# Model planetary rover with a base station

**Who and why**
A school robotics club shows visitors how a space mission runs as a chain of automatic steps. It needs a two-wheeled model rover with four powered arms, a head that looks for obstacles, and a separate base station.

**What it must do**
- Start by itself when its lander touches the floor.
- Push open the lander's left and front flaps, open a solar panel from upright to level, and raise a flag.
- Drive off round obstacles, measure temperature and light, and send the readings to the station, which puts them on the room's WiFi.

**Targets**
- Stowed, the rover fits the lander's clear space: 210 mm wide, 200 mm long, 320 mm high.
- Front arms: 0.1 kg each at 50 mm from the pivot. Flag and panel arms: 30 g each.
- Flag hidden at first; its top at least 120 mm above the floor when raised.
- At least 0.3 m/s on smooth floor or short carpet, indoors.
- One hour of shows between charges.
- Rover and station together: 1.3 kg at most.
- A firm press on the stop (20 N) must not tip the rover.
- Survives being set down hard (3 g) and being picked up with one hand.

**Must fit what the club has**
- Charger for 9.6 V nickel-metal hydride packs.
- Construction kit: 4.3 mm holes at 12.7 mm pitch, for pupils' additions.
- Three groups program driving, measuring and the station at the same time, on Uno-format controllers.

**Volume and cost**
- One unit a year.
- Material and bought parts: 400 euros at most.

**Maker**
- A small prototype workshop. There is no budget for moulds or dies, and one person assembles everything with hand tools.

# The design

**Four arms in a small lander**

The lander sets the layout. An arm that carries 0.1 kg at 50 mm and also takes kit parts wants a hole at least 50 mm from its pivot. On a 12.7 mm pitch that is the fourth hole out, at 50.8 mm, so a strip turning about its middle needs nine holes and is 114.3 mm long. Two such strips sweeping in one plane need their pivots more than 114 mm apart. Four in a row won't go into 210 mm.

I set the four servos round the edge like a pinwheel, each output facing a different side. The left arm sweeps across the front and opens the left flap. The right arm sweeps along the right side and opens the front flap. The flag arm sweeps across the rear, and the panel arm swings back at the left. Upright, they all stay inside the lander.

The front arms need 0.1 × 9.81 × 0.0508 = 0.05 N m. A micro servo rated at 0.08 N m would just do it, but its 20 mm round horn can't take strip bolts 12.7 mm either side of the pivot. A standard servo with a cross horn can, and is rated at 0.27 N m. The strips are balanced about their pivots, except the panel's, which turns about its third hole to reach further. All four are one laser-cut blank in 1 mm steel, about 10 g each, powder coated in three colours.

The flag hangs on the lower end of its strip, behind the base. With the pivot 79 mm up, the hung flag clears the floor by 21 mm (7 mm as its corner swings through), and after half a turn its top stands at 136 mm.

**Where the sonar looks from**

At the nose, the sonar would look through the sweep of the left arm. I put it on a mast instead, with its centre 233 mm up, above every arm; the highest strip ends at 162 mm. A micro servo turns it 90° each way. The price is a poor view of low things: with a 15° half-cone, a 100 mm box drops out of sight at (233 − 100) / tan 15° = 0.5 m.

The mast is also the handle. I estimate the rover at 0.98 kg, or 9.6 N, with its centre of mass 61 mm behind the mast's two foot bolts. Held level, that puts 580 N mm into the mast's folded foot, which is 16.8 mm wide across the two bolt holes. At 1.5 mm thick the stress is 92 MPa; at 1 mm it would be 207 MPa, past the 160 MPa minimum yield of 5052-H32. The cross-member below is 1 mm, but 127 mm wide.

Mast, cross-member, servo stands, motor brackets and panel carrier are laser-cut and folded aluminium, about 90 g in all. In steel they would weigh some 265 g and use up the whole mass allowance. The mast's four holes beside its bends are drilled after folding, so that they stay round.

**Two wheels, a ball and a skid**

Four driven wheels would need two more motors just where the arms stand. Two wheels and a front ball caster turn on the spot. On 65 mm tyres, a 48:1 plastic gearmotor at 850°/s gives 14.8 rad/s × 32.5 mm = 0.48 m/s. If short carpet costs 5% of the weight, each wheel needs 0.48 N × 32.5 mm / 2 = 8 N mm, against 20 rated. Metal-geared motors would eat into the 400 euros for nothing.

At peak torque, 65 N mm a wheel, the thrust is 4 N. Acting 58 mm below the centre of mass it makes 232 N mm, against 9.6 N × 20 mm = 192 N mm holding the nose down, so a hard start lifts the caster. A skid 45 mm behind the axle and 4 mm off the floor catches the tail at about 5°.

The stop needs the same care. I place it on a shelf 54 mm left of centre and 13 mm ahead of the axle, about 8 mm inside the line from left tyre to caster. A 20 N press there puts 18 N on the left wheel, weight included. That bends the gearmotor's acetal shaft to about 34 MPa (18 N × 19.7 mm / 10.3 mm³), roughly half its strength.

**Floors, boards and battery**

The base has eight bosses, two fences, a lug for the flag's screen and 26 fixing holes. For one unit I print it, in PETG, which is tougher than PLA; a folded plate would need all those stand-offs added. Without the lug it measures 136 × 151 × 4 mm, as thick as its heat-set inserts are long. The gearmotors lie in open notches, so the floor can sit 30 mm up, slightly below the axle.

One controller could run the whole rover, but three groups want to program at once. Driving and measuring each get their own board, and the third is in the station. Two Unos side by side are 107 mm wide, and the base is only 76 mm between the motors, so they go on two floors. The upper floor is a printed PLA deck on three 45 mm standoffs. The lower controller and the station's share one design of printed holder.

The charger fixes eight cells. A bought 1.6 Ah pack lies in a printed tray under the base, low and with its middle ahead of the axle. With everything stalled, the drives take 4 × 0.8 + 0.6 + 2 × 1.25 = 6.3 A at 5 V, so the power board has an 8 A step-down regulator at 5.3 V. The pack goes first to a 7 A fuse and then to the stop switch. Each servo and motor has its own resettable fuse.

A reflex sensor 5 mm above the floor tells when the rover has landed; if the lander has a floor of its own, it needs an opening there. A feeler switch would drag on carpet.

**Leads**

Leads run loose over the deck, with slack for the head and panel, and are taped where the left arm passes. Every lead ends in a keyed plug at our own boards. The pack's plug has a 3.96 mm pitch and the switch's 5 mm, so they can't be swapped; crossed, they would leave the fuse and the stop in the return line.

**Putting it together**

Inserts go into the base first, then mast and cross-member, caster, sensor and skid. The motors follow on their brackets, then power board and lower controller, servos on stands, the deck as a unit, arms, the flag's screen, head, leads, wheels and battery tray. Stands, motor brackets and deck are all screwed from below into captive threads, so each comes off with a screwdriver. The pack stays in its tray and is unplugged for charging.

The station is two laser-cut card sheets glued edge to edge. They carry the controller with its WiFi shield, a printed hood over the radio receiver, and a buzzer. A 5 V mains adapter plugs into the controller's USB socket.

**Check against the brief**

- Stowed size: met. 185 mm over the tyres, 171 mm from bolt tips to panel, about 277 mm to the top of the sonar's lead loop, against 210, 200 and 320.
- Arm loads: met. 0.05 N m at the front, 0.03 × 9.81 × 0.0508 = 0.015 N m at the flag and about 0.02 N m at the panel, against 0.27 rated.
- Panel level: missed in the brief's order, met only after the rover has driven out: level, the panel reaches 58 mm behind the stowed rover, and the lander has 29 mm to spare. Flag height: met, 136 mm against 120, but raising it in the brief's order is missed too: it works only outside, as the flag swings 37 mm past the right tyre on its way up. The brief lists panel and flag before driving off, so I ask the buyer: may the rover drive out first? Flag hidden at first: met from the front and the rear. It hangs in the open behind the base and would show from the rear, so a card screen, glued to a lug on the base's rear edge, covers it. The screen stands 2 mm behind the tips of the flag's bolts, stays 6 mm below the panel's swing where the panel passes over it, and ends level with the stowed panel's back, inside the lander. From the side the flag's edge still shows, and that part stays open: the buyer must say whether the lander's walls hide it, or it needs a light side cover that the rising flag pushes aside, as a fixed one at the right would stand in its swing.
- Speed: 0.48 m/s by calculation; carpet to be tested.
- One hour: to be tested. At an assumed 1 A average the rover's pack lasts 1.6 h. The station draws up to 0.3 A. At that draw a 9 V block would sink below the controller's 7 V well inside the hour, so a 5 V, 1 A mains adapter feeds the controller through its USB socket: met for the station, but it ties the station to a wall socket.
- Mass: probably missed. I estimate 1.15 kg together, 0.08 kg of it for the station's adapter and lead, but the station's sheets (162 cm³ of card, about 0.11 kg) and all the fasteners (some 0.1 kg) could bring it to 1.36 kg, past the limit. Every part must be summed before release, and the sheets and base made lighter if it is over.
- Press on the stop: met. The middle of the switch lies inside the support triangle; a press on the rocker's outer front corner lands about 1 mm outside it, and the rover's own weight still holds it down, with about 350 N mm against 30. The shelf overhangs the deck's standoffs, so it will give a little.
- Hard landing: to be tested. Set down level, 3 g puts about 10 N on each wheel, less than the stop press does; a wheel that touches first takes more. If it took all 29 N, its shaft would see 55 MPa, close to acetal's strength, so that case must be worked out too.
- One-hand lift: the mast holds by calculation; the cross-member at its bolts is to be tested.
- Landing start, opening the flaps, driving round obstacles, measuring, radio and WiFi: to be tested. The right arm reaches only 15 mm ahead of the rover's front bolts, so the rover must stand close to the front flap.
- Kit holes: met, 4.3 mm at 12.7 mm pitch on arms, mast and cross-member. Controllers: met, three in Uno format. Charger: the pack suits it, 8 × 1.2 V = 9.6 V, but the lead from the club's charger to the pack's plug isn't in the model yet and must be added.
- Cost: not costed; the parts list must be priced against the 400 euros before anything is ordered. Hobby servos and gearmotors, one strip for four arms, one holder for two places and no tooling serve it.

The wheels have no encoders, which I accept. Two weak spots stay open: low obstacles vanish close up, and anything over 4 mm high on the floor can catch the skid. I ask the buyer how low the obstacles and how even the floors are; the rover may need a second, lower sonar, a shorter skid and a higher ground sensor, whose eye is only 5 mm up. The regulator could run hot if all seven drives stayed stalled; the wheels' fuses should open first. I don't accept that one on the fuses alone: the regulator is a type that shuts itself off when too hot.

The model that follows shows the power board without its regulator and fuses, and only the plug of the station's adapter.

design.py (build123d, millimetres) builds the pieces and their assembly, and ends with product, the parts list, where each made piece names the folder of its shop programs. Its other words: bodies: what moves as one, the first standing still; joins: how the copies of a body hold; joints: a tree, each at 0 in the pose drawn; loose: taken away before the rest moves; rolls: how it runs on the floor; cables: drawn only; order: each copy with the way it comes from, and how far; show: about six seconds of the product at work; along: threaded on before the wire is fixed; beside: lies by the product; yearly: how many are made in a year; spec: the ratings, loads, sizes and flows of such a product; drives: what moves each axis; tools: tool points with their payload. Part 1 of 3:

FILE: design.py
"""Robo-Domino: a two-wheeled model rover with four servo levers and a sonar head, and its base station."""
from collections import defaultdict

from build123d import *


X, Y, Z = Vector(1, 0, 0), Vector(0, 1, 0), Vector(0, 0, 1)
CUT = Mode.SUBTRACT

# Construction kit: strips, mast and cross-member
PITCH, KIT_HOLE, KIT_T = 12.7, 4.3, 1.0
STRIP_HOLES, MAST_HOLES, CROSS_HOLES = 9, 12, 10
CROSS_H, CROSS_TOP, CROSS_FOOT = 2 * PITCH, 13, 9.5
CROSS_FOOT_ROW, CROSS_BOLTS = -5.5, (-PITCH / 2, 1.5 * PITCH)
TONGUE_X = (-7, 12)
MAST_H, MAST_Y, MAST_BOLT_Y = MAST_HOLES * PITCH, 13, PITCH / 2
MAST_T = 1.5  # bears the rover's weight when it is carried by the mast
M3_HOLE, SMALL_HOLE, CLINCH_HOLE, WASHER_T = 3.4, 2.6, 4.2, 0.5
MOULDED_PILOT, SMALL_PILOT, LARGE_PILOT = 1.7, 1.9, 2.5  # for tapping screws: 2.2 in bought parts, 2.2 and 2.9 in printed ones

# Base
BASE_TOP, BASE_T = 30, 4
BASE_UNDER = BASE_TOP - BASE_T
BASE_FRONT, NOSE_X, SHOULDER = -14, 50, (66, 14)
BASE_REAR, REAR_X = 137, 68
NOTCH_X, NOTCH_Y, NOTCH_R = 38, (34, 104), 6  # room for the gearmotors
BOSS_D = 6
SUPPLY_WINDOW, SUPPLY_WINDOW_SIZE = (47, 129), (11, 10)  # lets the cell pack's plug through
INSERT_D = 4  # M3 heat-set inserts, as long as the base is thick
FENCE_SIZE, FENCE_PLAY = (2, 18, 2), 0.1  # squares the foot of each rear stand
SPACER_D, SPACER_H = 7, 6

# Wheels and 48:1 gearmotors
AXLE_Y, TYRE_D, TYRE_W, TRACK = 87, 65, 21, 164
AXLE_Z = TYRE_D / 2
TREAD_BLOCKS, TREAD_DEPTH, TREAD_GROOVES = 32, 1, (-3.5, 3.5)
TYRE_STRETCH = 0.8  # the tyre's bore is this much under the rim
RIM_D, RIM_WALL, SPOKES, SPOKE_W, DISC_T, HUB_D = 52, 2, 5, 6, 4, 10
MOTOR_X, MOTOR_T, MOTOR_H = 61.5, 18.8, 22.4  # outer face, thickness, height
MOTOR_NOSE, GEARBOX_END, NECK_END, CAN_END, CAN_D, CAN_FLATS = 11, 26, 37, 52, 20, 15.4  # from the axle
MOTOR_BOLT, MOTOR_BOLT_SPAN = 20, 17.5
SHAFT_D, SHAFT_FLATS, SHAFT_L, SHAFT_PLAY = 5.4, 3.7, 9, 0.1  # output of a TT gearmotor
HUB_SEAT, HUB_FACE = SHAFT_L + 3, TRACK / 2 + TYRE_W / 2 - 1 - MOTOR_X  # from the gearbox to the screw's seat, and to the wheel's outer face
BRACKET_T = 2
MOTOR_WEB, MOTOR_TONGUE, MOTOR_FOOT, MOTOR_FOOT_W, MOTOR_FOOT_HOLE = (48, 16), (12, 11), 15, 16, 10

# Ball caster, ground sensor, cell pack and tail skid under the base
CASTER_Y, BALL_D, CASTER_D, CASTER_SPAN, CASTER_T = 20, 16, 32, 40, 1
GROUND_SIZE, GROUND_EYE, GROUND_EYE_H = (14, 32), 12, 8  # board; the eye's distance from the hole, and its height under the board
EYE_Y, EYE_Z = 0, 5  # on the centre line, ahead of the caster
GROUND_AT = (-GROUND_EYE, EYE_Y)
CELL_D, CELL_L, PACK_ROWS, PACK_WRAP, PACK_Y = 17, 28.5, 4, 0.2, 73  # 2/3 A cells, two to a row
PACK_SIZE = (2 * CELL_L + 1, PACK_ROWS * CELL_D + 2 * PACK_WRAP, CELL_D + 2 * PACK_WRAP)
PACK_LEAD_X, PACK_LEAD_Z = 10, 21
TRAY_WALL, TRAY_PLAY, TRAY_CHEEK, TRAY_POST_D, TRAY_POST_X, TRAY_SCREW_L = 1.6, 0.2, 20, 10, 21, 20
TRAY_H = TRAY_WALL + PACK_SIZE[2] + TRAY_PLAY
SKID_Y, SKID_GAP, SKID_D, SKID_FLANGE, SKID_SPAN = 132, 4, 10, 4, 22  # meets the floor when the rover has reared 5 degrees

# Standard servo: 40 x 20 case, holes on 48 x 10, 25-tooth spline
SERVO_L, SERVO_W, SERVO_H, SERVO_SHAFT = 40, 20, 37, 10
SERVO_MID = SERVO_L / 2 - SERVO_SHAFT
FLANGE_Z, FLANGE_T, FLANGE_L, FLANGE_HOLES = 26.5, 2.5, 54.5, (48, 10)
SERVO_SEAMS, SERVO_BOSS, SERVO_OUTLET = (4, 24.5), (13, 39), 5
SPLINE, SPLINE_TOP, JOURNAL = (5.9, 25), 43, (8, 33)
HORN_TOP, HORN_ARM, HORN_W, HORN_HUB = 45.5, 16.5, 6.5, 9
STAND_RAIL, STAND_FOOT, STAND_FOOT_HOLE, STAND_PLAY = 7, 15.5, 10.5, 0.5

# The four levers: a point of the axis at the servo's bottom, the way the output points, and the lean as they stand
LEVERS = {"left": (Vector(-55.5, 40.5, 92), -Y, -1), "right": (Vector(22.5, 23.5, 72), X, -8),
          "flag": (Vector(58, 96, 79), Y, 0), "panel": (Vector(-21, 127, 79), -X, 0)}
PANEL_SHIFT = 2 * PITCH  # the panel's strip turns about its third hole
CARRIER_X, CARRIER_BACK, CARRIER_BOLTS = (17, 57), 25, (2 * PITCH, 4 * PITCH)
CARRIER_L = 82  # ends behind the mast, short of the drive controller's USB lead
CARRIER_STEP = (23, 16)  # the lower edge steps up to this, so far from the strip: the flag's strip passes at 6.5 or more
SOLAR_SIZE, SOLAR_AT = (30, 70, 2), (40, 1)
FLAG_SIZE, FLAG_T, FLAG_BOLTS = (26, 50), 1, (-3 * PITCH, -4 * PITCH)
SCREEN_Y = 151  # the flag's bolts reach 149
SCREEN_OUTLINE = ((-8, 18), (78, 18), (78, 70), (20, 70), (20, 48), (-8, 48))  # low at the left, where the panel comes down to 54
LUG_X, LUG_H, LUG_T = (-8, 10), 20, 2  # carries the screen, to the left of the flag's sweep

# Head: micro servo with holes 28 apart and a 21-tooth spline; HC-SR04 sonar
HEAD_Y, HEAD_Z = 29, 189.5
MICRO_L, MICRO_W, MICRO_H, MICRO_SHAFT = 22.5, 12, 22.5, 6
MICRO_MID = MICRO_L / 2 - MICRO_SHAFT
MICRO_FLANGE_Z, MICRO_FLANGE_L, MICRO_HOLES, MICRO_BOSS_TOP, MICRO_SEAMS = 16, 32.5, 28, 26, (4, 19.5)
MICRO_SPLINE, MICRO_SPLINE_TOP, MICRO_JOURNAL = (4.8, 21), 29, (6, 22)
DISC_D, DISC_TOP, DISC_SCREWS = 20, 30.5, ((-6, 4), (6, 4))
WING_X, WING_Z, WING_T, WING_HOLES = (13, 24.5), (192, 221), 4, ((19, 217), (19, 197))
SEAT_T, SEAT_WALL, SEAT_LEDGE, SEAT_BOSS_H = 2, (-4.4, -2.4, 18), 1.2, 6
SONAR_L, SONAR_H, SONAR_HOLES, CAN_SPAN, SONAR_CAN = 45, 20, (41, 16.5), 26, (16, 12)
TIE_W, TIE_T, TIE_X, TIE_TAIL = 2.4, 1, (3.4, 6.8), 14

# Controllers: Arduino Uno R3 outline, holes and headers; x runs from the USB end
PCB_T, UNO_L, UNO_W = 1.6, 68.6, 53.3
UNO_HOLES = ((14, 2.5), (15.2, 50.8), (66, 7.6), (66, 35.6))
PIN_PITCH, PIN, PIN_HOLE, STRIP_W, SOCKET_H, PLUG_H, PIN_UP = 2.54, 0.64, 1.0, 2.5, 8.5, 14, 6
UNO_HEADERS = {"power": (8, 36.83, 2.54), "analog": (6, 57.15, 2.54), "high": (10, 30.23, 50.8), "low": (8, 54.61, 50.8)}
UNO_PINS = {"power": "NC IOREF RESET 3V3 5V GND GND2 VIN".split(), "analog": "A0 A1 A2 A3 A4 A5".split(),
            "high": "SCL SDA AREF GND3 D13 D12 D11 D10 D9 D8".split(), "low": "D7 D6 D5 D4 D3 D2 D1 D0".split()}
CONTACT_GRIP = 0.03  # a contact is this much narrower than its pin
USB_Y, JACK_Y, CHIP_AT = 38.1, 7.6, (45, 16.4)
HOLDER_WALL, HOLDER_PLAY, HOLDER_FLOOR, HOLDER_BOSS, HOLDER_H = 3, 0.4, 2, 6, 11
HOLDER_SCREWS = [(x, y) for x in (24, 54) for y in (CHIP_AT[1], 40)]  # between the rows of solder tails
BAND_X, BAND_W, BAND_T = 48.6, 3, 1
DECK_X, DECK_Y, DECK_T, DECK_BOSS, STANDOFF_H = (-44, 45), (35, 110), 3, 5, 45
DECK_POSTS = ((33, 38.5), (33, 104), (-35, 105))
DECK_Z = BASE_TOP + STANDOFF_H
BOARD_Z = DECK_Z + DECK_T + DECK_BOSS
LOWER_UNO, UPPER_UNO = Vector(-33.6, 97, 43), Vector(-10, 107.6, BOARD_Z)
SWITCH_AT, SWITCH_SHELF, SWITCH_CUTOUT = (-54, 74), (20, 34), (13.1, 19.4)  # for a 19 x 13 snap-in rocker, between wheels and caster
CLIP_SIZE, CLIP_WAY = (9, 10, 4.4), (3, 2.4)

# Boards of our own; a connector is (kind, ways, x, y, angle of the row from pin 1)
KEYED = {"NV": (5, 1.14, 1.7, 8.6, 9.7), "VH": (3.96, 1.14, 1.7, 8.6, 9.7),
         "XH": (2.5, 0.64, 1.0, 5.8, 7), "PH": (2, 0.5, 0.75, 4.5, 6)}  # JST: pitch, pin, hole, width, height
KEY_W = 0.8
JUMPER_D, SERVO_WIRE_D, SUPPLY_WIRE_D = 1.3, 1.1, 2  # 26, 26 and 18 AWG
POWER_AT, POWER_SIZE = Vector(-30, 108.5, 33), (70, 25)
POWER_HOLES = [(x, y) for x in (3, POWER_SIZE[0] - 3) for y in (3, POWER_SIZE[1] - 3)]
POWER_JACKS = {"battery": ("VH", 2, 59, 18.5, 0), "switch": ("NV", 2, 59, 7, 90), "out": ("VH", 3, 10, 12.5, 90)}
SHIELD_X = 14  # the shield leaves the USB and supply sockets free
SHIELD_JACKS = {**{name: ("XH", 3, 18.5 + 7 * k, 11, 90) for k, name in enumerate(("panel", "flag", "head", "left", "right"))},
                "sonar": ("PH", 4, 53.9, 11, 270), "ground": ("PH", 3, 59.6, 12, 270), "link": ("PH", 5, 65.3, 12, 270),
                "supply": ("VH", 3, 20.5, 36, 90), "right motor": ("XH", 2, 64.5, 27.5, 90), "left motor": ("XH", 2, 64.5, 39.5, 90)}
LINK_X, LINK_HEADERS = 26, ("power", "analog", "low")  # the lower controller's shield; its sockets stand clear of the deck
LINK_JACKS = {"sensors": ("PH", 6, 65, 12.5, 270), "link": ("PH", 5, 65, 27.5, 90)}
SENSOR_AT, SENSOR_SIZE, SENSOR_HOLES = Vector(-44.5, 42, BOARD_Z), (18, 58), ((9, 19), (9, 54.5))
SENSOR_JACKS = {"controller": ("PH", 6, 9, 4, 0), "radio": ("PH", 3, 12.6, 11, 0), "solar": ("PH", 2, 4.4, 11, 0)}
RADIO_AT, RADIO_SIZE = (-19, 84), (14, 19)

# Base station
SHEET_T, SHEET_L = 3, 245  # length
LEFT_SHEET, RIGHT_SHEET = (Vector(-5, 2), 207, 110), (Vector(-20, -51), -55, 120)  # corner, heading, width
PAD_T, PAD_X, PAD_Y = 1.5, (0, 45), (49, 19, 56)  # foam tape under the holder; its slanted edge follows the left sheet's
STATION_AT, STATION_TURN = Vector(-4, -165, SHEET_T + PAD_T + HOLDER_BOSS), 61
WIFI_RISE, WIFI_NOSE = 13, 76
BOX_SIZE, BOX_WALL, BOX_ALONG, BOX_PORT = (56, 42, 22), 2, 209, (12, 12)  # length


# ---------------------------------------------------------------- sketches and features used more than once

def block(xs, ys, zs, mode=Mode.ADD):
    """A box between two values on each axis."""
    with Locations([tuple(sum(span) / 2 for span in (xs, ys, zs))]):
        Box(*(abs(b - a) for a, b in (xs, ys, zs)), mode=mode)


def rounds(d, zs, spots=((0, 0),), mode=Mode.ADD):
    """Upright bosses, or holes, between two heights."""
    with Locations([(x, y, sum(zs) / 2) for x, y in spots]):
        Cylinder(d / 2, abs(zs[1] - zs[0]), mode=mode)


def about(size, middle=0):
    return middle - size / 2, middle + size / 2


def row(count, pitch=PITCH):
    return [(k - (count - 1) / 2) * pitch for k in range(count)]


def folded(plane, path, t):
    """Section of a sheet folded at right angles along the middle line `path`; the inside radius is t."""
    path = [Vector(*p) for p in path]
    sides = [Z.cross((b - a).normalized()) * (t / 2) for a, b in zip(path, path[1:])]
    shifts = [sides[0], *(a + b for a, b in zip(sides, sides[1:])), sides[-1]]
    with BuildSketch(plane) as section:
        with BuildLine():
            Polyline(*(p - s for p, s in zip(path, shifts)), *(p + s for p, s in zip(path[::-1], shifts[::-1])), close=True)
        make_face()
        for before, corner, after in zip(path, path[1:], path[2:]):
            inward = ((before - corner).normalized() + (after - corner).normalized()) * (t / 2)
            fillet(section.vertices().sort_by_distance(corner + inward)[0], t)
            fillet(section.vertices().sort_by_distance(corner - inward)[0], 2 * t)
    return section.sketch


def spline(z, d, teeth):
    with BuildSketch(Plane.XY.offset(z)) as star:
        Polygon(*(Vector(d / 2 - 0.25 * (k % 2), 0).rotate(Axis.Z, 180 * k / teeth) for k in range(2 * teeth)), align=None)
    return star.sketch


def flatted(plane, d, flats):
    with BuildSketch(plane) as section:
        Circle(d / 2)
        Rectangle(d + 1, flats, mode=Mode.INTERSECT)
    return section.sketch


def pins(ways, pitch, side, zs, mode=Mode.ADD):
    """A row of square pins, or the contacts that take them."""
    with Locations([(x, 0, sum(zs) / 2) for x in row(ways, pitch)]):
        Box(side, side, abs(zs[1] - zs[0]), mode=mode)


def jack_pins(kind, ways, x, y, angle):
    return [Vector(x, y) + Vector(s, 0).rotate(Axis.Z, angle) for s in row(ways, KEYED[kind][0] if kind in KEYED else PIN_PITCH)]


def jack_holes(jacks):
    for jack in jacks:
        rounds(KEYED[jack[0]][2] if jack[0] in KEYED else PIN_HOLE, (0, PCB_T), [(p.X, p.Y) for p in jack_pins(*jack)], CUT)


def frame(origin, z=Z, x=None):
    return Location(Plane(origin, x_dir=x, z_dir=z))


def spot(place, *xyz):
    return (place * Pos(*xyz)).position


def way(place, direction=Z):
    return spot(place, *direction) - place.position


# ---------------------------------------------------------------- where the units lie

SERVO = {name: frame(at, out, Z) for name, (at, out, lean) in LEVERS.items()}  # x up, z along the output
LEVER = {name: SERVO[name] * Rot(0, 0, LEVERS[name][2]) for name in LEVERS}
SIDES = {"left": -1, "right": 1}
MOTOR = {name: frame((s * MOTOR_X, AXLE_Y, AXLE_Z), X * s, -Y) for name, s in SIDES.items()}
MOTOR_BRACKET = {name: frame((s * (MOTOR_X - MOTOR_T), AXLE_Y - MOTOR_BOLT, BASE_TOP), Z, X * -s) for name, s in SIDES.items()}
MOTOR_FEET = [(MOTOR_FOOT_HOLE, s * (MOTOR_WEB[0] - MOTOR_FOOT_W) / 2) for s in (-1, 1)]
FLANGE_SPOTS = [(SERVO_MID + x, y) for x in about(FLANGE_HOLES[0]) for y in about(FLANGE_HOLES[1])]
STAND_H = {name: at.Z - BASE_TOP for name, (at, out, lean) in LEVERS.items()}
STAND_FEET = {name: [spot(SERVO[name], -STAND_H[name], y, FLANGE_Z - STAND_FOOT_HOLE) for y in about(FLANGE_HOLES[1])] for name in LEVERS}
CASTER_BOLTS = [(x, CASTER_Y) for x in about(CASTER_SPAN)]
TRAY_POSTS = [(x, y) for x in about(2 * TRAY_POST_X) for y in about(PACK_SIZE[1] + 2 * TRAY_PLAY + TRAY_POST_D)]
TRAY_BOLTS = [(x, PACK_Y + y) for x, y in TRAY_POSTS]
TRAY_SEAT = TRAY_H + BASE_T - TRAY_SCREW_L  # depth of the screws' heads in the tray
SKID_BOLTS = [(x, SKID_Y) for x in about(SKID_SPAN)]
INSERTS = [*TRAY_BOLTS, *SKID_BOLTS, GROUND_AT]
GROUND_Z = EYE_Z + GROUND_EYE_H + PCB_T
MAST_FOOT = BASE_TOP + CROSS_H
MAST_END_HOLES = [(x, z) for z in (PITCH / 2, MAST_H - PITCH / 2) for x in row(2)]
HEAD = Pos(0, HEAD_Y, HEAD_Z)
HEAD_SCREW_Z = MAST_FOOT + MAST_H - PITCH / 2
SEAT = HEAD * Pos(0, 0, DISC_TOP)
SONAR_Z = SEAT_T + SEAT_LEDGE
SONAR = SEAT * frame((0, SEAT_WALL[0], SONAR_Z + SONAR_H / 2), -Y, X)
UNO = {"lower": frame(LOWER_UNO, Z, -Y), "upper": frame(UPPER_UNO, Z, -Y), "station": Pos(STATION_AT) * Rot(0, 0, STATION_TURN)}
SHIELD, LINK_SHIELD = (UNO[name] * Pos(0, 0, PCB_T + SOCKET_H + STRIP_W) for name in ("upper", "lower"))
SHEET = {name: Pos(corner) * Rot(0, 0, heading) for name, (corner, heading, width) in (("left", LEFT_SHEET), ("right", RIGHT_SHEET))}
BOX, BUZZER = SHEET["left"] * Pos(BOX_ALONG, 58, SHEET_T), SHEET["right"] * Pos(BOX_ALONG - 10, 58, SHEET_T)


def plan(place, spots):
    """Where points of a placed unit lie, seen from above."""
    return [(p.X, p.Y) for p in (spot(place, x, y, 0) for x, y in spots)]


# ---------------------------------------------------------------- frame

def make_base():
    """Green floor plate, with the bosses of the board holder and the power board."""
    half = [(NOSE_X, BASE_FRONT), SHOULDER, (SHOULDER[0], NOTCH_Y[0]), (NOTCH_X, NOTCH_Y[0]), (NOTCH_X, NOTCH_Y[1]), (REAR_X, NOTCH_Y[1]), (REAR_X, BASE_REAR)]
    bolts = [*((x, CROSS_FOOT_ROW) for x in CROSS_BOLTS), *CASTER_BOLTS, *DECK_POSTS,
             *((p.X, p.Y) for feet in STAND_FEET.values() for p in feet), *(p for place in MOTOR_BRACKET.values() for p in plan(place, MOTOR_FEET))]
    with BuildPart() as base:
        with BuildSketch() as outline:
            Polygon(*half, *((-x, y) for x, y in half[::-1]), align=None)
            fillet([v for v in outline.vertices() if abs(v.X) > NOTCH_X + 1], 1)
            fillet([v for v in outline.vertices() if abs(v.X) < NOTCH_X + 1], NOTCH_R)
        extrude(amount=BASE_T)
        for spots, top, d in ((plan(UNO["lower"], HOLDER_SCREWS), LOWER_UNO.Z - HOLDER_BOSS, BOSS_D), (plan(Pos(POWER_AT), POWER_HOLES), POWER_AT.Z, BOSS_D - 1)):
            rounds(d, (BASE_T, top - BASE_UNDER), spots)
            rounds(SMALL_PILOT, (0, top - BASE_UNDER), spots, CUT)
        toe, (thick, long, high) = FLANGE_Z - STAND_FOOT - FENCE_PLAY, FENCE_SIZE
        for name in ("flag", "panel"):
            with Locations(Pos(0, 0, -BASE_UNDER) * SERVO[name] * Pos(-STAND_H[name], 0, toe)):
                block((0, high), about(long), (-thick, 0))
        block(LUG_X, (BASE_REAR, SCREEN_Y), (0, BASE_T))  # lug for the flag's screen
        block(LUG_X, (SCREEN_Y - LUG_T, SCREEN_Y), (0, LUG_H))
        rounds(M3_HOLE, (0, BASE_T), bolts, CUT)
        rounds(INSERT_D, (0, BASE_T), INSERTS, CUT)
        with BuildSketch():
            with Locations(SUPPLY_WINDOW):
                RectangleRounded(*SUPPLY_WINDOW_SIZE, 1.5)
        extrude(amount=BASE_T, mode=CUT)
    return base.part


def make_deck():
    """Carries the upper boards, and on a shelf at the left the switch, which faces up."""
    with BuildPart() as deck:
        with BuildSketch():
            with Locations((sum(DECK_X) / 2, sum(DECK_Y) / 2)):
                RectangleRounded(DECK_X[1] - DECK_X[0], DECK_Y[1] - DECK_Y[0], 3)
            with Locations((DECK_X[0], SWITCH_AT[1])):
                RectangleRounded(2 * SWITCH_SHELF[0], SWITCH_SHELF[1], 3)
            with Locations(SWITCH_AT):
                Rectangle(*SWITCH_CUTOUT, mode=CUT)
        extrude(amount=DECK_T)
        bosses = plan(UNO["upper"], UNO_HOLES) + plan(Pos(SENSOR_AT), SENSOR_HOLES)
        rounds(BOSS_D - 1, (DECK_T, DECK_T + DECK_BOSS), bosses)
        rounds(SMALL_PILOT, (1, DECK_T + DECK_BOSS), bosses, CUT)
        rounds(M3_HOLE, (0, DECK_T), DECK_POSTS, CUT)
    return deck.part


def make_cross_member():
    """Z section: the foot points forward, the top flange rearward."""
    t, columns = KIT_T, row(CROSS_HOLES)
    with BuildPart() as cross:
        extrude(folded(Plane.YZ, [(-CROSS_FOOT, t / 2), (t / 2, t / 2), (t / 2, CROSS_H - t / 2), (CROSS_TOP, CROSS_H - t / 2)], t), CROSS_HOLES * PITCH / 2, both=True)
        fillet(cross.edges().filter_by(Axis.Z).group_by(Axis.Y)[0] + cross.edges().filter_by(Axis.Z).group_by(Axis.Y)[-1], 1)
        block(TONGUE_X, (BASE_FRONT, -CROSS_FOOT), (0, t))
        fillet(cross.edges().filter_by(Axis.Z).group_by(Axis.Y)[0], 2)
        with BuildSketch(Plane.XZ):
            with Locations([(x, z) for x in columns for z in about(PITCH, CROSS_H / 2)] + [(x, CROSS_H / 2) for x in row(CROSS_HOLES - 3)]):
                Circle(KIT_HOLE / 2)
        extrude(amount=-t, mode=CUT)
        rounds(KIT_HOLE, (CROSS_H - t, CROSS_H), [(x, MAST_BOLT_Y) for x in columns], CUT)
        rounds(KIT_HOLE, (0, t), [(x, CROSS_FOOT_ROW) for x in columns], CUT)
    return cross.part


def make_mast(end_holes=True):
    """Two holes wide, both ends folded forward; a slot takes the place of most holes on the left. The holes beside the bends are drilled last."""
    t, levels = MAST_T, [MAST_H / 2 + z for z in row(MAST_HOLES)]
    with BuildPart() as mast:
        extrude(folded(Plane.YZ, [(0, t / 2), (MAST_Y + t / 2, t / 2), (MAST_Y + t / 2, MAST_H - t / 2), (0, MAST_H - t / 2)], t), PITCH, both=True)
        fillet(mast.edges().filter_by(Axis.Z).group_by(Axis.Y)[0], 1.5)
        with BuildSketch(Plane.XZ.offset(-MAST_Y)):
            with Locations([(PITCH / 2, z) for z in levels[1:-1]] + MAST_END_HOLES * end_holes):
                Circle(KIT_HOLE / 2)
            with Locations((-PITCH / 2, MAST_H / 2)):
                SlotCenterToCenter(levels[-2] - levels[1], KIT_HOLE, rotation=90)
        extrude(amount=-t, mode=CUT)
        rounds(KIT_HOLE, (0, MAST_H), [(x, MAST_BOLT_Y) for x in row(2)], CUT)
    return mast.part


def make_spacer(height=SPACER_H):
    with BuildPart() as spacer:
        rounds(SPACER_D, (0, height))
        rounds(M3_HOLE, (0, height), mode=CUT)
    return spacer.part


def make_sensor_post():
    return make_spacer(BASE_UNDER - GROUND_Z)


def make_tray():
    """Shuts the cell pack in under the base. Its sides are open but for two cheeks, to leave the screws of motors and deck free."""
    width, length = PACK_SIZE[0] + 2 * TRAY_PLAY, PACK_SIZE[1] + 2 * TRAY_PLAY
    with BuildPart() as tray:
        block(about(PACK_SIZE[0]), about(length + 2 * TRAY_WALL), (0, TRAY_H))
        block(about(width + 2 * TRAY_WALL), about(TRAY_CHEEK, AXLE_Y - MOTOR_BOLT - PACK_Y), (0, TRAY_H))
        rounds(TRAY_POST_D, (0, TRAY_H), TRAY_POSTS)
        block(about(width), about(length), (TRAY_WALL, TRAY_H), CUT)
        block(about(7, PACK_LEAD_X), (0, length), (PACK_LEAD_Z - 2 - BASE_UNDER + TRAY_H, TRAY_H), CUT)
        rounds(6.8, (0, TRAY_SEAT), TRAY_POSTS, CUT)
        with Locations(*(frame((x, y, TRAY_SEAT), -Z) for x, y in TRAY_POSTS)):
            CounterSinkHole(M3_HOLE / 2, 3.4, TRAY_H, 90)
    return tray.part


def make_skid():
    """Catches the tail at a hard start; z = 0 lies on the base, and the round end points to +z."""
    with BuildPart() as skid:
        with BuildSketch():
            SlotCenterToCenter(SKID_SPAN, SKID_D)
        extrude(amount=SKID_FLANGE)
        with BuildSketch(Plane.XZ) as section:
            Rectangle(SKID_D / 2 - 0.5, BASE_UNDER - SKID_GAP, align=Align.MIN)
            fillet(section.vertices().group_by(Axis.Y)[-1].sort_by(Axis.X)[-1], 3)
        revolve(axis=Axis.Z)
        rounds(M3_HOLE, (0, SKID_FLANGE), [(x, 0) for x in about(SKID_SPAN)], CUT)
    return skid.part


def make_holder():
    """White tray for a controller; the board's underside lies at z = HOLDER_BOSS."""
    rim = HOLDER_WALL + HOLDER_PLAY
    with BuildPart() as holder:
        with BuildSketch():
            with Locations((UNO_L / 2, UNO_W / 2)):
                RectangleRounded(UNO_L + 2 * rim, UNO_W + 2 * rim, 2)
        extrude(amount=HOLDER_H)
        block(about(UNO_L + 2 * HOLDER_PLAY, UNO_L / 2), about(UNO_W + 2 * HOLDER_PLAY, UNO_W / 2), (HOLDER_FLOOR, HOLDER_H), CUT)
        rounds(BOSS_D - 1, (HOLDER_FLOOR, HOLDER_BOSS), UNO_HOLES)  # clear of the SCL pin's solder tail
        rounds(SMALL_PILOT, (0, HOLDER_BOSS), UNO_HOLES, CUT)
        rounds(SMALL_HOLE, (0, HOLDER_FLOOR), HOLDER_SCREWS, CUT)
        for y, width in ((USB_Y, 13.5), (JACK_Y, 11)):
            block((-rim, 0), about(width, y), (HOLDER_BOSS + 1, HOLDER_H), CUT)
        block(about(BAND_W + 0.6, BAND_X), (-rim, UNO_W + rim), (0, BAND_T), CUT)  # way for the rubber band
    return holder.part


# ---------------------------------------------------------------- wheels

def make_motor_bracket():
    """The web lies on the gearbox at x = 0; its tongue reaches down past the base to the lower bolt."""
    t, (length, height), (tongue_w, tongue_l) = BRACKET_T, MOTOR_WEB, MOTOR_TONGUE
    with BuildPart() as bracket:
        extrude(folded(Plane.XZ, [(t / 2, height), (t / 2, t / 2), (MOTOR_FOOT, t / 2)], t), length / 2, both=True)
        block((0, MOTOR_FOOT), about(length - 2 * MOTOR_FOOT_W), (0, 2 * t + 1), CUT)
        block((0, t), about(tongue_w), (-tongue_l, height))
        fillet(bracket.edges().filter_by(Axis.X).group_by(Axis.Z)[-1] + bracket.edges().filter_by(Axis.X).group_by(Axis.Z)[0], 3)
        with BuildSketch(Plane.YZ):
            with Locations([(0, z) for z in about(MOTOR_BOLT_SPAN, AXLE_Z - BASE_TOP)]):
                Circle(M3_HOLE / 2)
        extrude(amount=t, mode=CUT)
        rounds(CLINCH_HOLE, (0, t), MOTOR_FEET, CUT)
    return bracket.part


def make_gearbox():
    with BuildPart() as gearbox:
        block((-MOTOR_NOSE, GEARBOX_END), about(MOTOR_H), (-MOTOR_T, 0))
        fillet(gearbox.edges().filter_by(Axis.Z).group_by(Axis.X)[0], 5)
        extrude(flatted(Plane.YZ.offset(GEARBOX_END).shift_origin((GEARBOX_END, 0, -MOTOR_T / 2)), MOTOR_H - 0.4, MOTOR_T - 1.6), NECK_END - GEARBOX_END)
        block((-MOTOR_NOSE - 5, -MOTOR_NOSE), about(5), about(2.5, -MOTOR_T / 2))  # lug and locating pip, not used here
        rounds(2.8, (-MOTOR_T, 0), [(-MOTOR_NOSE - 2.5, 0)], CUT)
        rounds(4, (0, 2), [(11, 0)])
        rounds(3.1, (-MOTOR_T, 0), [(MOTOR_BOLT, y) for y in about(MOTOR_BOLT_SPAN)], CUT)
        rounds(7.1, (-12, 0), mode=CUT)
    return gearbox.part


def make_motor():
    with BuildPart() as motor:
        extrude(flatted(Plane.YZ.offset(NECK_END).shift_origin((NECK_END, 0, -MOTOR_T / 2)), CAN_D, CAN_FLATS), CAN_END - NECK_END)
        chamfer(motor.edges().group_by(Axis.X)[-1], 1)
    return motor.part


def make_wheel_shaft():
    with BuildPart() as shaft:
        rounds(7, (-11.9, 0.8))
        extrude(flatted(Plane.XY, SHAFT_D, SHAFT_FLATS), SHAFT_L)
        rounds(MOULDED_PILOT, (1.5, SHAFT_L), mode=CUT)
    return shaft.part


def make_hub():
    """Five-spoked wheel; z = 0 is the gearbox's face. The socket fits the two flats of a TT gearmotor's shaft."""
    inner = HUB_FACE - TYRE_W + 2
    with BuildPart() as hub:
        rounds(RIM_D, (inner, HUB_FACE))
        rounds(RIM_D - 2 * RIM_WALL, (inner, HUB_FACE), mode=CUT)
        with BuildSketch(Plane.XY.offset(HUB_FACE)):
            Circle(HUB_D / 2 + 3)
            with PolarLocations((RIM_D - RIM_WALL) / 4, SPOKES):
                Rectangle((RIM_D - RIM_WALL) / 2, SPOKE_W)
        extrude(amount=-DISC_T)
        rounds(HUB_D, (1.5, HUB_FACE))
        chamfer(hub.edges().group_by(Axis.Z)[0], 0.5)
        extrude(flatted(Plane.XY, SHAFT_D + 2 * SHAFT_PLAY, SHAFT_FLATS + 2 * SHAFT_PLAY), SHAFT_L, mode=CUT)
        chamfer(hub.faces().sort_by(Axis.Z)[0].inner_wires()[0].edges(), 0.4)
        rounds(SMALL_HOLE, (SHAFT_L, HUB_FACE), mode=CUT)
        rounds(5.4, (HUB_SEAT, HUB_FACE), mode=CUT)
        with BuildSketch(Plane.XY.offset(HUB_SEAT)):  # a slot and a square under the screw's seat let the printer bridge it
            Circle(2.7)
            Rectangle(6, SMALL_HOLE, mode=Mode.INTERSECT)
        extrude(amount=-0.4, mode=CUT)
        block(about(SMALL_HOLE), about(SMALL_HOLE), (HUB_SEAT - 0.8, HUB_SEAT), CUT)
    return hub.part


def make_tyre():
    """Hollow rubber tyre, gripping the rim with both beads."""
    r, seat, w = TYRE_D / 2, (RIM_D - TYRE_STRETCH) / 2, TYRE_W / 2
    with BuildPart() as tyre:
        with BuildSketch(Plane.XZ) as section:
            Polygon((seat - 1.5, -w), (r, -w), (r, w), (seat - 1.5, w), (seat - 1.5, w - 1), (seat, w - 1), (seat, w - 4), (r - 3, w - 4),
                    (r - 3, 4 - w), (seat, 4 - w), (seat, 1 - w), (seat - 1.5, 1 - w), align=None)
            fillet(section.vertices().group_by(Axis.X)[-1], 3.5)
            with Locations([(r, z) for z in TREAD_GROOVES]):
                Rectangle(2 * TREAD_DEPTH, 1.2, mode=CUT)
        revolve(axis=Axis.Z)
        for zs, start in (((-w, TREAD_GROOVES[0] - 1.5), 0), ((TREAD_GROOVES[1] + 1.5, w), 0), (about(4), 180 / TREAD_BLOCKS)):
            with BuildSketch(Plane.XY.offset(zs[0])):
                with PolarLocations(r, TREAD_BLOCKS, start):
                    Rectangle(2 * TREAD_DEPTH + 0.4, 1.4)
            extrude(amount=zs[1] - zs[0], mode=CUT)
    return tyre.part


def make_caster():
    """Pressed steel housing about the ball's centre."""
    top = BASE_UNDER - SPACER_H - BALL_D / 2
    with BuildPart() as caster:
        with BuildSketch(Plane.XZ):
            Polygon((0, -3), (9.5, -3), (12, 2), (12, top), (0, top), align=None)
        revolve(axis=Axis.Z)
        with BuildSketch(Plane.XY.offset(top)):
            Circle(CASTER_D / 2)
            SlotCenterToCenter(CASTER_SPAN, 9)
        extrude(amount=-CASTER_T)
        Sphere(BALL_D / 2 + 0.05, mode=CUT)
        rounds(M3_HOLE, (0, top), [(x, 0) for x in about(CASTER_SPAN)], CUT)
    return caster.part


def make_ball():
    with BuildPart() as ball:
        Sphere(BALL_D / 2)
    return ball.part


# ---------------------------------------------------------------- levers

def make_servo():
    """z = 0 is the bottom of the case, on the output's axis; the case is long in x."""
    xs = about(SERVO_L, SERVO_MID)
    with BuildPart() as servo:
        with BuildSketch():
            with Locations((SERVO_MID, 0)):
                RectangleRounded(SERVO_L, SERVO_W, 1.5)
        extrude(amount=SERVO_H)
        chamfer(servo.edges().group_by(Axis.Z)[0], 0.6)
        with BuildSketch(Plane.XZ):
            Polygon((xs[1] - 6, SERVO_H), (xs[1], SERVO_H - 3), (xs[1], SERVO_H), align=None)
        extrude(amount=SERVO_W, both=True, mode=CUT)
        with BuildSketch(*(Plane.XY.offset(z) for z in SERVO_SEAMS)):  # the joints between the three parts of the case
            with Locations((SERVO_MID, 0)):
                Rectangle(SERVO_L + 1, SERVO_W + 1)
                RectangleRounded(SERVO_L - 0.6, SERVO_W - 0.6, 1.2, mode=CUT)
        extrude(amount=0.4, mode=CUT)
        with BuildSketch(Plane.XY.offset(FLANGE_Z)):
            with Locations((SERVO_MID, 0)):
                RectangleRounded(FLANGE_L, SERVO_W - 1, 1.5)
            with Locations(FLANGE_SPOTS):
                Circle(2, mode=CUT)
            with Locations([(x, y) for x in about(FLANGE_L, SERVO_MID) for y in about(FLANGE_HOLES[1])]):
                Rectangle(5, 2.4, mode=CUT)
        extrude(amount=FLANGE_T)
        top = FLANGE_Z + FLANGE_T
        with BuildSketch(Plane.XZ):  # ribs of the flanges
            with Locations((SERVO_MID, top)):
                Polygon((1 - FLANGE_L / 2, 0), (FLANGE_L / 2 - 1, 0), (SERVO_L / 2, 2.5), (-SERVO_L / 2, 2.5), align=None)
        extrude(amount=0.7, both=True)
        rounds(SERVO_W - 2, (SERVO_H, SERVO_H + 1))
        rounds(SERVO_BOSS[0], (SERVO_H, SERVO_BOSS[1]))
        rounds(JOURNAL[0] + 0.1, (JOURNAL[1], SERVO_BOSS[1]), mode=CUT)
        screws = [(x, y) for x in about(SERVO_L - 6, SERVO_MID) for y in about(SERVO_W - 6)]
        rounds(4, (0, 1.5), screws, CUT)  # the four case screws
        rounds(3.2, (0.3, 1.5), screws)
        block((xs[0] - 2, xs[0] + 1), about(7), about(3.6, SERVO_OUTLET))  # grommet of the lead
    return servo.part


def make_servo_output():
    with BuildPart() as output:
        rounds(JOURNAL[0], (JOURNAL[1] + 0.1, SERVO_BOSS[1]))
        extrude(spline(SERVO_BOSS[1], *SPLINE), SPLINE_TOP - SERVO_BOSS[1])
        rounds(3, (SPLINE_TOP - 7, SPLINE_TOP), mode=CUT)
    return output.part


def make_horn():
    with BuildPart() as horn:
        rounds(HORN_HUB, (SERVO_BOSS[1] + 0.5, HORN_TOP))
        with BuildSketch(Plane.XY.offset(SPLINE_TOP)):
            SlotOverall(2 * HORN_ARM, HORN_W)
            SlotOverall(2 * HORN_ARM, HORN_W, rotation=90)
        extrude(amount=HORN_TOP - SPLINE_TOP)
        extrude(spline(SERVO_BOSS[1], *SPLINE), SPLINE_TOP - SERVO_BOSS[1], mode=CUT)
        rounds(3.2, (SPLINE_TOP, HORN_TOP), mode=CUT)
        rounds(2.7, (SPLINE_TOP, HORN_TOP), [(x, 0) for x in about(2 * PITCH)], CUT)
    return horn.part


def make_strip():
    with BuildPart() as strip:
        with BuildSketch():
            SlotOverall(STRIP_HOLES * PITCH, PITCH)
            with GridLocations(PITCH, 0, STRIP_HOLES, 1):
                Circle(KIT_HOLE / 2, mode=CUT)
        extrude(amount=KIT_T)
    return strip.part


def make_stand(height):
    """C-shaped plate under both flanges of a servo, on a leg that holds the output `height` above the base."""
    t, top, side = BRACKET_T, SERVO_MID + FLANGE_L / 2 + 1, SERVO_W / 2
    with BuildPart() as stand:
        extrude(folded(Plane.XZ, [(top, FLANGE_Z - t / 2), (t / 2 - height, FLANGE_Z - t / 2), (t / 2 - height, FLANGE_Z - STAND_FOOT)], t), side, both=True)
        with BuildSketch(Plane.XY.offset(FLANGE_Z - t)) as rail:
            Polygon((top, 0), (-2 * SERVO_SHAFT - STAND_RAIL, 0), (-2 * SERVO_SHAFT - STAND_RAIL, -side), (-2 * SERVO_SHAFT, -side - STAND_RAIL), (top, -side - STAND_RAIL), align=None)
            fillet(rail.vertices().group_by(Axis.Y)[0], 3)
        extrude(amount=t)
        block(about(SERVO_L + 2 * STAND_PLAY, SERVO_MID), (-side - STAND_PLAY, side), (FLANGE_Z - t, FLANGE_Z), CUT)
        rounds(M3_HOLE, (FLANGE_Z - t, FLANGE_Z), FLANGE_SPOTS, CUT)
        with BuildSketch(Plane.YZ.offset(-height)):
            with Locations([(y, FLANGE_Z - STAND_FOOT_HOLE) for y in about(FLANGE_HOLES[1])]):
                Circle(CLINCH_HOLE / 2)
        extrude(amount=t, mode=CUT)
    return stand.part


def make_left_stand():
    return make_stand(STAND_H["left"])


def make_right_stand():
    return make_stand(STAND_H["right"])


def make_rear_stand():
    return make_stand(STAND_H["flag"])


def make_carrier():
    """White angle that carries the solar cell across the rear; z = 0 lies on the strip."""
    t = KIT_T
    with BuildPart() as carrier:
        extrude(folded(Plane.YZ.offset(CARRIER_X[0]), [(-PITCH / 2, -t / 2), (CARRIER_BACK - t / 2, -t / 2), (CARRIER_BACK - t / 2, -CARRIER_L)], t), CARRIER_X[1] - CARRIER_X[0], dir=X)
        block((CARRIER_X[0], CARRIER_STEP[0]), about(2 * t, CARRIER_BACK - t / 2), (-CARRIER_L, -CARRIER_STEP[1]), CUT)
        fillet(carrier.edges().filter_by(Axis.Y).group_by(Axis.Z)[1], 2)
        fillet(carrier.edges().filter_by(Axis.Y).group_by(Axis.Z)[0] + carrier.edges().filter_by(Axis.Z).group_by(Axis.Y)[0], 3)
        rounds(M3_HOLE, (-t, 0), [(x, 0) for x in CARRIER_BOLTS], CUT)
    return carrier.part


def make_solar_cell():
    with BuildPart() as cell:
        with BuildSketch():
            RectangleRounded(*SOLAR_SIZE[:2], 1.5)
        extrude(amount=SOLAR_SIZE[2])
    return cell.part


def make_flag():
    with BuildPart() as flag:
        with BuildSketch():
            with Locations((sum(FLAG_BOLTS) / 2, (PITCH - FLAG_SIZE[1]) / 2)):
                RectangleRounded(*FLAG_SIZE, 1)
            with Locations([(x, 0) for x in FLAG_BOLTS]):
                Circle(M3_HOLE / 2, mode=CUT)
        extrude(amount=FLAG_T)
    return flag.part


def make_screen():
    """Hides the hung flag from behind."""
    with BuildPart() as screen:
        with BuildSketch():
            Polygon(*SCREEN_OUTLINE, align=None)
        extrude(amount=FLAG_T)
    return screen.part


# ---------------------------------------------------------------- head

def make_head_bracket():
    """Black saddle behind the top of the mast; z = 0 is the micro servo's bottom, y = 0 its axis."""
    front, back, low = MAST_Y + MAST_T - HEAD_Y, MICRO_W / 2, WING_Z[0] - HEAD_Z
    with BuildPart() as bracket:
        block((-PITCH, WING_X[1]), (front, back), (low, MICRO_FLANGE_Z))
        block(about(MICRO_L + 0.7, MICRO_MID), (-back - 0.3, back), (low, MICRO_FLANGE_Z), CUT)
        with BuildSketch(Plane.XZ.offset(-front)) as wing:
            with Locations((sum(WING_X) / 2, sum(WING_Z) / 2 - HEAD_Z)):
                Rectangle(WING_X[1] - WING_X[0], WING_Z[1] - WING_Z[0])
            fillet(wing.vertices().group_by(Axis.Y)[-1], 3)
        extrude(amount=-WING_T)
        with BuildSketch(Plane.XZ.offset(-front)):
            with Locations([(x, z - HEAD_Z) for x, z in WING_HOLES]):
                Circle(M3_HOLE / 2)
        extrude(amount=-WING_T, mode=CUT)
        with BuildSketch(Plane.XZ.offset(-front)):
            with Locations([(x, HEAD_SCREW_Z - HEAD_Z) for x in row(2)]):
                Circle(LARGE_PILOT / 2)
        extrude(amount=front + back, mode=CUT)
        rounds(SMALL_PILOT, (MICRO_FLANGE_Z - 8, MICRO_FLANGE_Z), [(x, 0) for x in about(MICRO_HOLES, MICRO_MID)], CUT)
    return bracket.part


def make_micro_servo():
    with BuildPart() as servo:
        with BuildSketch():
            with Locations((MICRO_MID, 0)):
                RectangleRounded(MICRO_L, MICRO_W, 0.8)
        extrude(amount=MICRO_H)
        with BuildSketch(*(Plane.XY.offset(z) for z in MICRO_SEAMS)):  # the joints between the three parts of the case
            with Locations((MICRO_MID, 0)):
                Rectangle(MICRO_L + 1, MICRO_W + 1)
                RectangleRounded(MICRO_L - 0.5, MICRO_W - 0.5, 0.6, mode=CUT)
        extrude(amount=0.3, mode=CUT)
        screws = [(x, y) for x in about(MICRO_L - 4, MICRO_MID) for y in about(MICRO_W - 4)]
        rounds(2.6, (0, 1), screws, CUT)  # the four case screws
        rounds(2, (0.2, 1), screws)
        with BuildSketch(Plane.XY.offset(MICRO_FLANGE_Z)):
            with Locations((MICRO_MID, 0)):
                RectangleRounded(MICRO_FLANGE_L, MICRO_W, 0.8)
                with GridLocations(MICRO_HOLES, 0, 2, 1):
                    Circle(1.2, mode=CUT)
        extrude(amount=FLANGE_T)
        rounds(MICRO_W - 0.4, (MICRO_H, MICRO_BOSS_TOP))
        rounds(5.5, (MICRO_H, MICRO_BOSS_TOP), [(6.5, 0)])
        rounds(MICRO_JOURNAL[0] + 0.1, (MICRO_JOURNAL[1], MICRO_BOSS_TOP), mode=CUT)
    return servo.part


def make_micro_output():
    with BuildPart() as output:
        rounds(MICRO_JOURNAL[0], (MICRO_JOURNAL[1] + 0.1, MICRO_BOSS_TOP))
        extrude(spline(MICRO_BOSS_TOP, *MICRO_SPLINE), MICRO_SPLINE_TOP - MICRO_BOSS_TOP)
        rounds(MOULDED_PILOT, (MICRO_SPLINE_TOP - 6.5, MICRO_SPLINE_TOP), mode=CUT)
    return output.part


def make_disc_horn():
    with BuildPart() as horn:
        rounds(7, (MICRO_BOSS_TOP + 0.5, DISC_TOP))
        rounds(DISC_D, (DISC_TOP - 2, DISC_TOP))
        extrude(spline(MICRO_BOSS_TOP, *MICRO_SPLINE), MICRO_SPLINE_TOP - MICRO_BOSS_TOP, mode=CUT)
        rounds(2.4, (MICRO_SPLINE_TOP, DISC_TOP), mode=CUT)
        rounds(2.4, (DISC_TOP - 2, DISC_TOP), DISC_SCREWS, CUT)
    return horn.part


def make_seat():
    """Stands on the horn. The sonar sits on three ledges against the wall, and the ties pass under both."""
    near, far, height = SEAT_WALL
    with BuildPart() as seat:
        with BuildSketch():
            with Locations((0, 0)):
                RectangleRounded(DISC_D, 16, 2)
        extrude(amount=SEAT_T)
        block(about(DISC_D), (near, far), (SEAT_T, height))
        block(about(DISC_D), (near - PCB_T, near), (SEAT_T, SONAR_Z))
        for s in (-1, 1):
            block(about(TIE_W + 0.6, s * TIE_X[0]), (near - PCB_T, far), (SEAT_T, SONAR_Z), CUT)
        rounds(BOSS_D - 1, (SEAT_T, SEAT_BOSS_H), DISC_SCREWS)
        rounds(SMALL_PILOT, (0, SEAT_BOSS_H), DISC_SCREWS, CUT)
        rounds(SMALL_HOLE, (0, SEAT_T), mode=CUT)
    return seat.part


def make_sonar():
    """Board with its angled pin header and two chips; z = 0 is its back, and the pins point to +y."""
    with BuildPart() as sonar:
        with BuildSketch():
            RectangleRounded(SONAR_L, SONAR_H, 0.5)
            with GridLocations(*SONAR_HOLES, 2, 2):
                Circle(1, mode=CUT)
        extrude(amount=PCB_T)
        top = SONAR_H / 2
        block(about(4 * PIN_PITCH), (top - 2.5, top), (-STRIP_W, 0))
        for x in row(4, PIN_PITCH):
            block(about(PIN, x), (top, top + PIN_UP + 1), about(PIN, -STRIP_W / 2))
        rounds(1.5, (PCB_T, PCB_T + 0.7), [(x, top - 2) for x in row(4, PIN_PITCH)])
        for x in about(32):
            block(about(9, x), about(4), (-1.5, 0))
    return sonar.part


def make_transducer():
    d, length = SONAR_CAN
    with BuildPart() as can:
        rounds(d, (0, length))
        fillet(can.edges().group_by(Axis.Z)[-1], 0.6)
        rounds(d - 3.4, (length - 1.5, length), mode=CUT)
    return can.part


def make_mesh():
    with BuildPart() as mesh:
        rounds(SONAR_CAN[0] - 3.4, (0, 1))
    return mesh.part


def make_tie(side):
    """Cable tie drawn tight round the sonar and the seat's wall; its head and tail stand on top."""
    near, far = SEAT_WALL[0] - PCB_T, SEAT_WALL[1]
    low, top, (foot, crown) = SONAR_Z, SONAR_Z + SONAR_H, TIE_X
    with BuildPart() as tie:
        with BuildSketch(Plane.YZ):
            with Locations(((near + far) / 2, (low + top) / 2)):
                RectangleRounded(far - near + 2 * TIE_T, top - low + 2 * TIE_T, TIE_T)
                Rectangle(far - near, top - low, mode=CUT)
        extrude(amount=DISC_D, both=True)
        middle = [(foot, 0), (foot, low + 11), (crown, top - 2.5), (crown, top + 2)]
        with BuildSketch(Plane.XZ):
            with BuildLine():
                Polyline(*((side * x + TIE_W / 2, z) for x, z in middle), *((side * x - TIE_W / 2, z) for x, z in middle[::-1]), close=True)
            make_face()
        extrude(amount=DISC_D, both=True, mode=Mode.INTERSECT)
        block(about(4, side * (crown + 0.6)), (near - TIE_T, far), (top + 0.5, top + 4))
        block(about(TIE_W, side * (crown + 0.6)), (near, near + TIE_T), (top + 4, top + TIE_TAIL))
    return tie.part


# ---------------------------------------------------------------- boards of our own

def make_power_board():
    with BuildPart() as board:
        block((0, POWER_SIZE[0]), (0, POWER_SIZE[1]), (0, PCB_T))
        rounds(SMALL_HOLE, (0, PCB_T), POWER_HOLES, CUT)
        jack_holes(POWER_JACKS.values())
    return board.part


def make_drive_shield():
    """Its four pin strips are those of an Arduino Uno R3 shield."""
    with BuildPart() as board:
        block((SHIELD_X, UNO_L), (0, UNO_W), (0, PCB_T))
        jack_holes([*SHIELD_JACKS.values(), *(("pin", *header, 0) for header in UNO_HEADERS.values())])
    return board.part


def make_link_shield():
    """Its three pin strips fit the lower controller one way round only."""
    with BuildPart() as board:
        block((LINK_X, UNO_L), (0, UNO_W), (0, PCB_T))
        jack_holes([*LINK_JACKS.values(), *(("pin", *UNO_HEADERS[name], 0) for name in LINK_HEADERS)])
    return board.part


def make_sensor_board():
    with BuildPart() as board:
        block((0, SENSOR_SIZE[0]), (0, SENSOR_SIZE[1]), (0, PCB_T))
        rounds(SMALL_HOLE, (0, PCB_T), SENSOR_HOLES, CUT)
        jack_holes(SENSOR_JACKS.values())
    return board.part

# ---------------------------------------------------------------- bought electrics

def make_uno():
    with BuildPart() as board:
        with BuildSketch():
            Polygon((0, 0), (66, 0), (66, 2.5), (UNO_L, 5.1), (UNO_L, 38.1), (66, 40.6), (66, 51.8), (64.5, UNO_W), (0, UNO_W), align=None)
            with Locations(UNO_HOLES):
                Circle(1.6, mode=CUT)
        extrude(amount=PCB_T)
    return board.part


def make_usb_socket():
    """USB type B."""
    with BuildPart() as socket:
        block((-6.3, 10), about(12), (0, 10.9))
        block((-6.3, 2), about(8.5), (1.6, 9.4), CUT)
        block((-5.5, 2), about(5.4), (4, 7))
    return socket.part


def make_supply_socket():
    """For a 5.5 x 2.1 barrel plug."""
    with BuildPart() as socket:
        block((-1.8, 11.5), about(9), (0, 10.9))
        with BuildSketch(Plane.YZ.offset(-1.8)):
            with Locations((0, 6.5)):
                Circle(3.1)
                Circle(1, mode=CUT)
        extrude(amount=9.5, mode=CUT)
    return socket.part


def make_part(length, width, height):
    """The body of a chip, a button or a small socket."""
    with BuildPart() as part:
        block(about(length), about(width), (0, height))
        chamfer(part.edges().group_by(Axis.Z)[-1], 0.3)
    return part.part


def make_socket_strip(ways):
    with BuildPart() as strip:
        block(about(ways * PIN_PITCH), about(STRIP_W), (0, SOCKET_H))
        pins(ways, PIN_PITCH, PIN - CONTACT_GRIP, (1.5, SOCKET_H), CUT)
    return strip.part


def make_pin_header(ways):
    """2.54 pitch; z = 0 is the face of the board."""
    with BuildPart() as header:
        block(about(ways * PIN_PITCH), about(STRIP_W), (0, STRIP_W))
        pins(ways, PIN_PITCH, PIN, (-3, STRIP_W + PIN_UP))
    return header.part


def make_plug(ways):
    """Crimp housing at 2.54 pitch, with a window for each contact's catch."""
    with BuildPart() as plug:
        block(about(ways * PIN_PITCH), about(STRIP_W), (0, PLUG_H))
        pins(ways, PIN_PITCH, PIN - CONTACT_GRIP, (0, PIN_UP + 1), CUT)
        for x in row(ways, PIN_PITCH):
            block(about(1.4, x), (-STRIP_W / 2, 0.4 - STRIP_W / 2), (5, 8), CUT)
        for x in row(ways - 1, PIN_PITCH):
            block(about(0.3, x), (-STRIP_W / 2, 0.2 - STRIP_W / 2), (0, PLUG_H), CUT)
    return plug.part


def make_jumper_end():
    with BuildPart() as end:
        block(about(STRIP_W), about(STRIP_W), (0, PLUG_H))
        pins(1, PIN_PITCH, PIN, (-PIN_UP, 0))
    return end.part


def make_coupler():
    """The two mated housings where one jumper lengthens another; a wire leaves each end along z."""
    with BuildPart() as coupler:
        block(about(STRIP_W), about(STRIP_W), about(2 * PLUG_H))
        block(about(STRIP_W), about(STRIP_W), about(0.4), CUT)
        block(about(STRIP_W - 0.4), about(STRIP_W - 0.4), about(0.4))
    return coupler.part


def make_keyed_socket(kind, ways):
    """The slots at its two outer ways take only a plug of the same size, and that one way round."""
    pitch, pin, hole, width, height = KEYED[kind]
    with BuildPart() as socket:
        block(about(ways * pitch + 2), about(width), (0, height))
        block(about(ways * pitch + 0.4), about(width - 1.6), (2, height), CUT)
        for x in about((ways - 1) * pitch):
            block(about(KEY_W, x), (0, width / 2), (2, height), CUT)
        pins(ways, pitch, pin, (-3, height - 1))
    return socket.part


def make_keyed_plug(kind, ways):
    pitch, pin, hole, width, height = KEYED[kind]
    with BuildPart() as plug:
        block(about(ways * pitch + 0.4), about(width - 1.6), (2, height + 3))
        for x in about((ways - 1) * pitch):
            block(about(KEY_W, x), (0, width / 2), (2, height + 3))
        pins(ways, pitch, pin - CONTACT_GRIP, (2, height), CUT)
    return plug.part


def make_wifi_shield():
    with BuildPart() as board:
        with BuildSketch():
            Polygon((0, 0), (66, 0), (WIFI_NOSE, 10), (WIFI_NOSE, 30), (66, 40.6), (66, UNO_W), (0, UNO_W), align=None)
            with Locations(UNO_HOLES[:2]):
                Circle(1.6, mode=CUT)
        extrude(amount=PCB_T)
        jack_holes(("pin", *header, 0) for header in UNO_HEADERS.values())
    return board.part


def make_serial_header():
    """Six angled pins, which lie over the board toward +x."""
    with BuildPart() as header:
        block(about(STRIP_W), about(6 * PIN_PITCH), (0, STRIP_W))
        for y in row(6, PIN_PITCH):
            block(about(PIN), about(PIN, y), (STRIP_W, 4 + PIN))
            block((0, 7.5), about(PIN, y), (4, 4 + PIN))
    return header.part


def make_card_socket(length, width, height):
    """For a microSD card, which goes in from -y."""
    with BuildPart() as socket:
        add(make_part(length, width, height))
        block(about(11.2), (-width / 2, width / 2 - 2), (0.5, height - 0.5), CUT)
        for y in about(5, -1.5):
            block(about(1, length / 2 - 3), about(3, y), (height - 0.5, height), CUT)
    return socket.part


def make_mini_usb(length, width, height):
    """USB mini-B, open toward -x."""
    with BuildPart() as socket:
        add(make_part(length, width, height))
        block((-length / 2, 2), about(6.9), about(3.1, height / 2), CUT)
        for y in about(2):
            block(about(3), about(0.4, y), (height - 0.2, height), CUT)
    return socket.part


def make_button(length, width, height):
    with BuildPart() as button:
        add(make_part(length, width, height))
        rounds(3.5, (height, height + 1))
    return button.part


def make_stacking_socket(ways):
    """Socket strip whose long pins go on through the board into the controller."""
    with BuildPart() as strip:
        add(make_socket_strip(ways))
        pins(ways, PIN_PITCH, PIN, (1.5 - WIFI_RISE, 0))
    return strip.part


def make_band():
    """Rubber band round the station's holder and shield."""
    rim, top = HOLDER_WALL + HOLDER_PLAY, HOLDER_BOSS + WIFI_RISE + PCB_T + SOCKET_H
    left, right = (y + s * STRIP_W / 2 for y, s in ((UNO_HEADERS["power"][2], -1), (UNO_HEADERS["low"][2], 1)))
    with BuildPart() as band:
        with BuildSketch(Plane.YZ):
            inside = Polygon((-rim, BAND_T), (UNO_W + rim, BAND_T), (UNO_W + rim, HOLDER_H), (right, top), (left, top), (-rim, HOLDER_H), align=None)
            offset(amount=BAND_T - 0.1)
            add(inside, mode=CUT)
        extrude(amount=BAND_W / 2, both=True)
    return band.part


def make_radio(length, width):
    """433 MHz module with its resonator and coil."""
    with BuildPart() as radio:
        block(about(length), about(width), (0, PCB_T))
        rounds(8, (PCB_T, PCB_T + 3), [(0, 1)])
        block(about(6), (width / 2 - 3.5, width / 2 - 0.5), (PCB_T, PCB_T + 3))
    return radio.part


def make_ground_sensor():
    """Infrared reflex module; z = 0 is the upper face, and the eye looks down."""
    with BuildPart() as sensor:
        block(about(GROUND_SIZE[0]), about(GROUND_SIZE[1]), (-PCB_T, 0))
        block(about(10.2), about(5.8, -GROUND_EYE), (1 - PCB_T - GROUND_EYE_H, -PCB_T))
        rounds(3, (-PCB_T - GROUND_EYE_H, -PCB_T), [(x, -GROUND_EYE) for x in about(4)])
        block((-6, 0.5), (5, 11.5), (-PCB_T - 4.5, -PCB_T))
        rounds(3.2, (-PCB_T, 0), mode=CUT)
    return sensor.part


def make_pack():
    """Eight welded cells in a shrink sleeve, lying along x."""
    width, length, height = PACK_SIZE
    with BuildPart() as pack:
        with BuildSketch(Plane.YZ):
            with Locations([(y, height / 2) for y in row(PACK_ROWS, CELL_D)]):
                Circle(height / 2)
            with Locations((0, height / 2)):
                Rectangle(length - height, height - 2)
        extrude(amount=width / 2, both=True)
    return pack.part


def make_switch():
    with BuildPart() as switch:
        block(about(21), about(15), (0, 2))
        block(about(19), about(12.7), (-11, 0))
        for x in about(7):
            block(about(0.8, x), about(4.8), (-17, -11))
        with BuildSketch(Plane.XZ):
            Polygon((-8, 2), (8, 2), (8, 5), (0, 3), (-8, 3), align=None)
            for s in (-1, 1):  # barbs behind the panel
                with BuildLine():
                    Polyline((s * 9, -DECK_T), (s * 10.3, -DECK_T), (s * 9, -9), close=True)
                make_face()
        extrude(amount=4.5, both=True)
    return switch.part
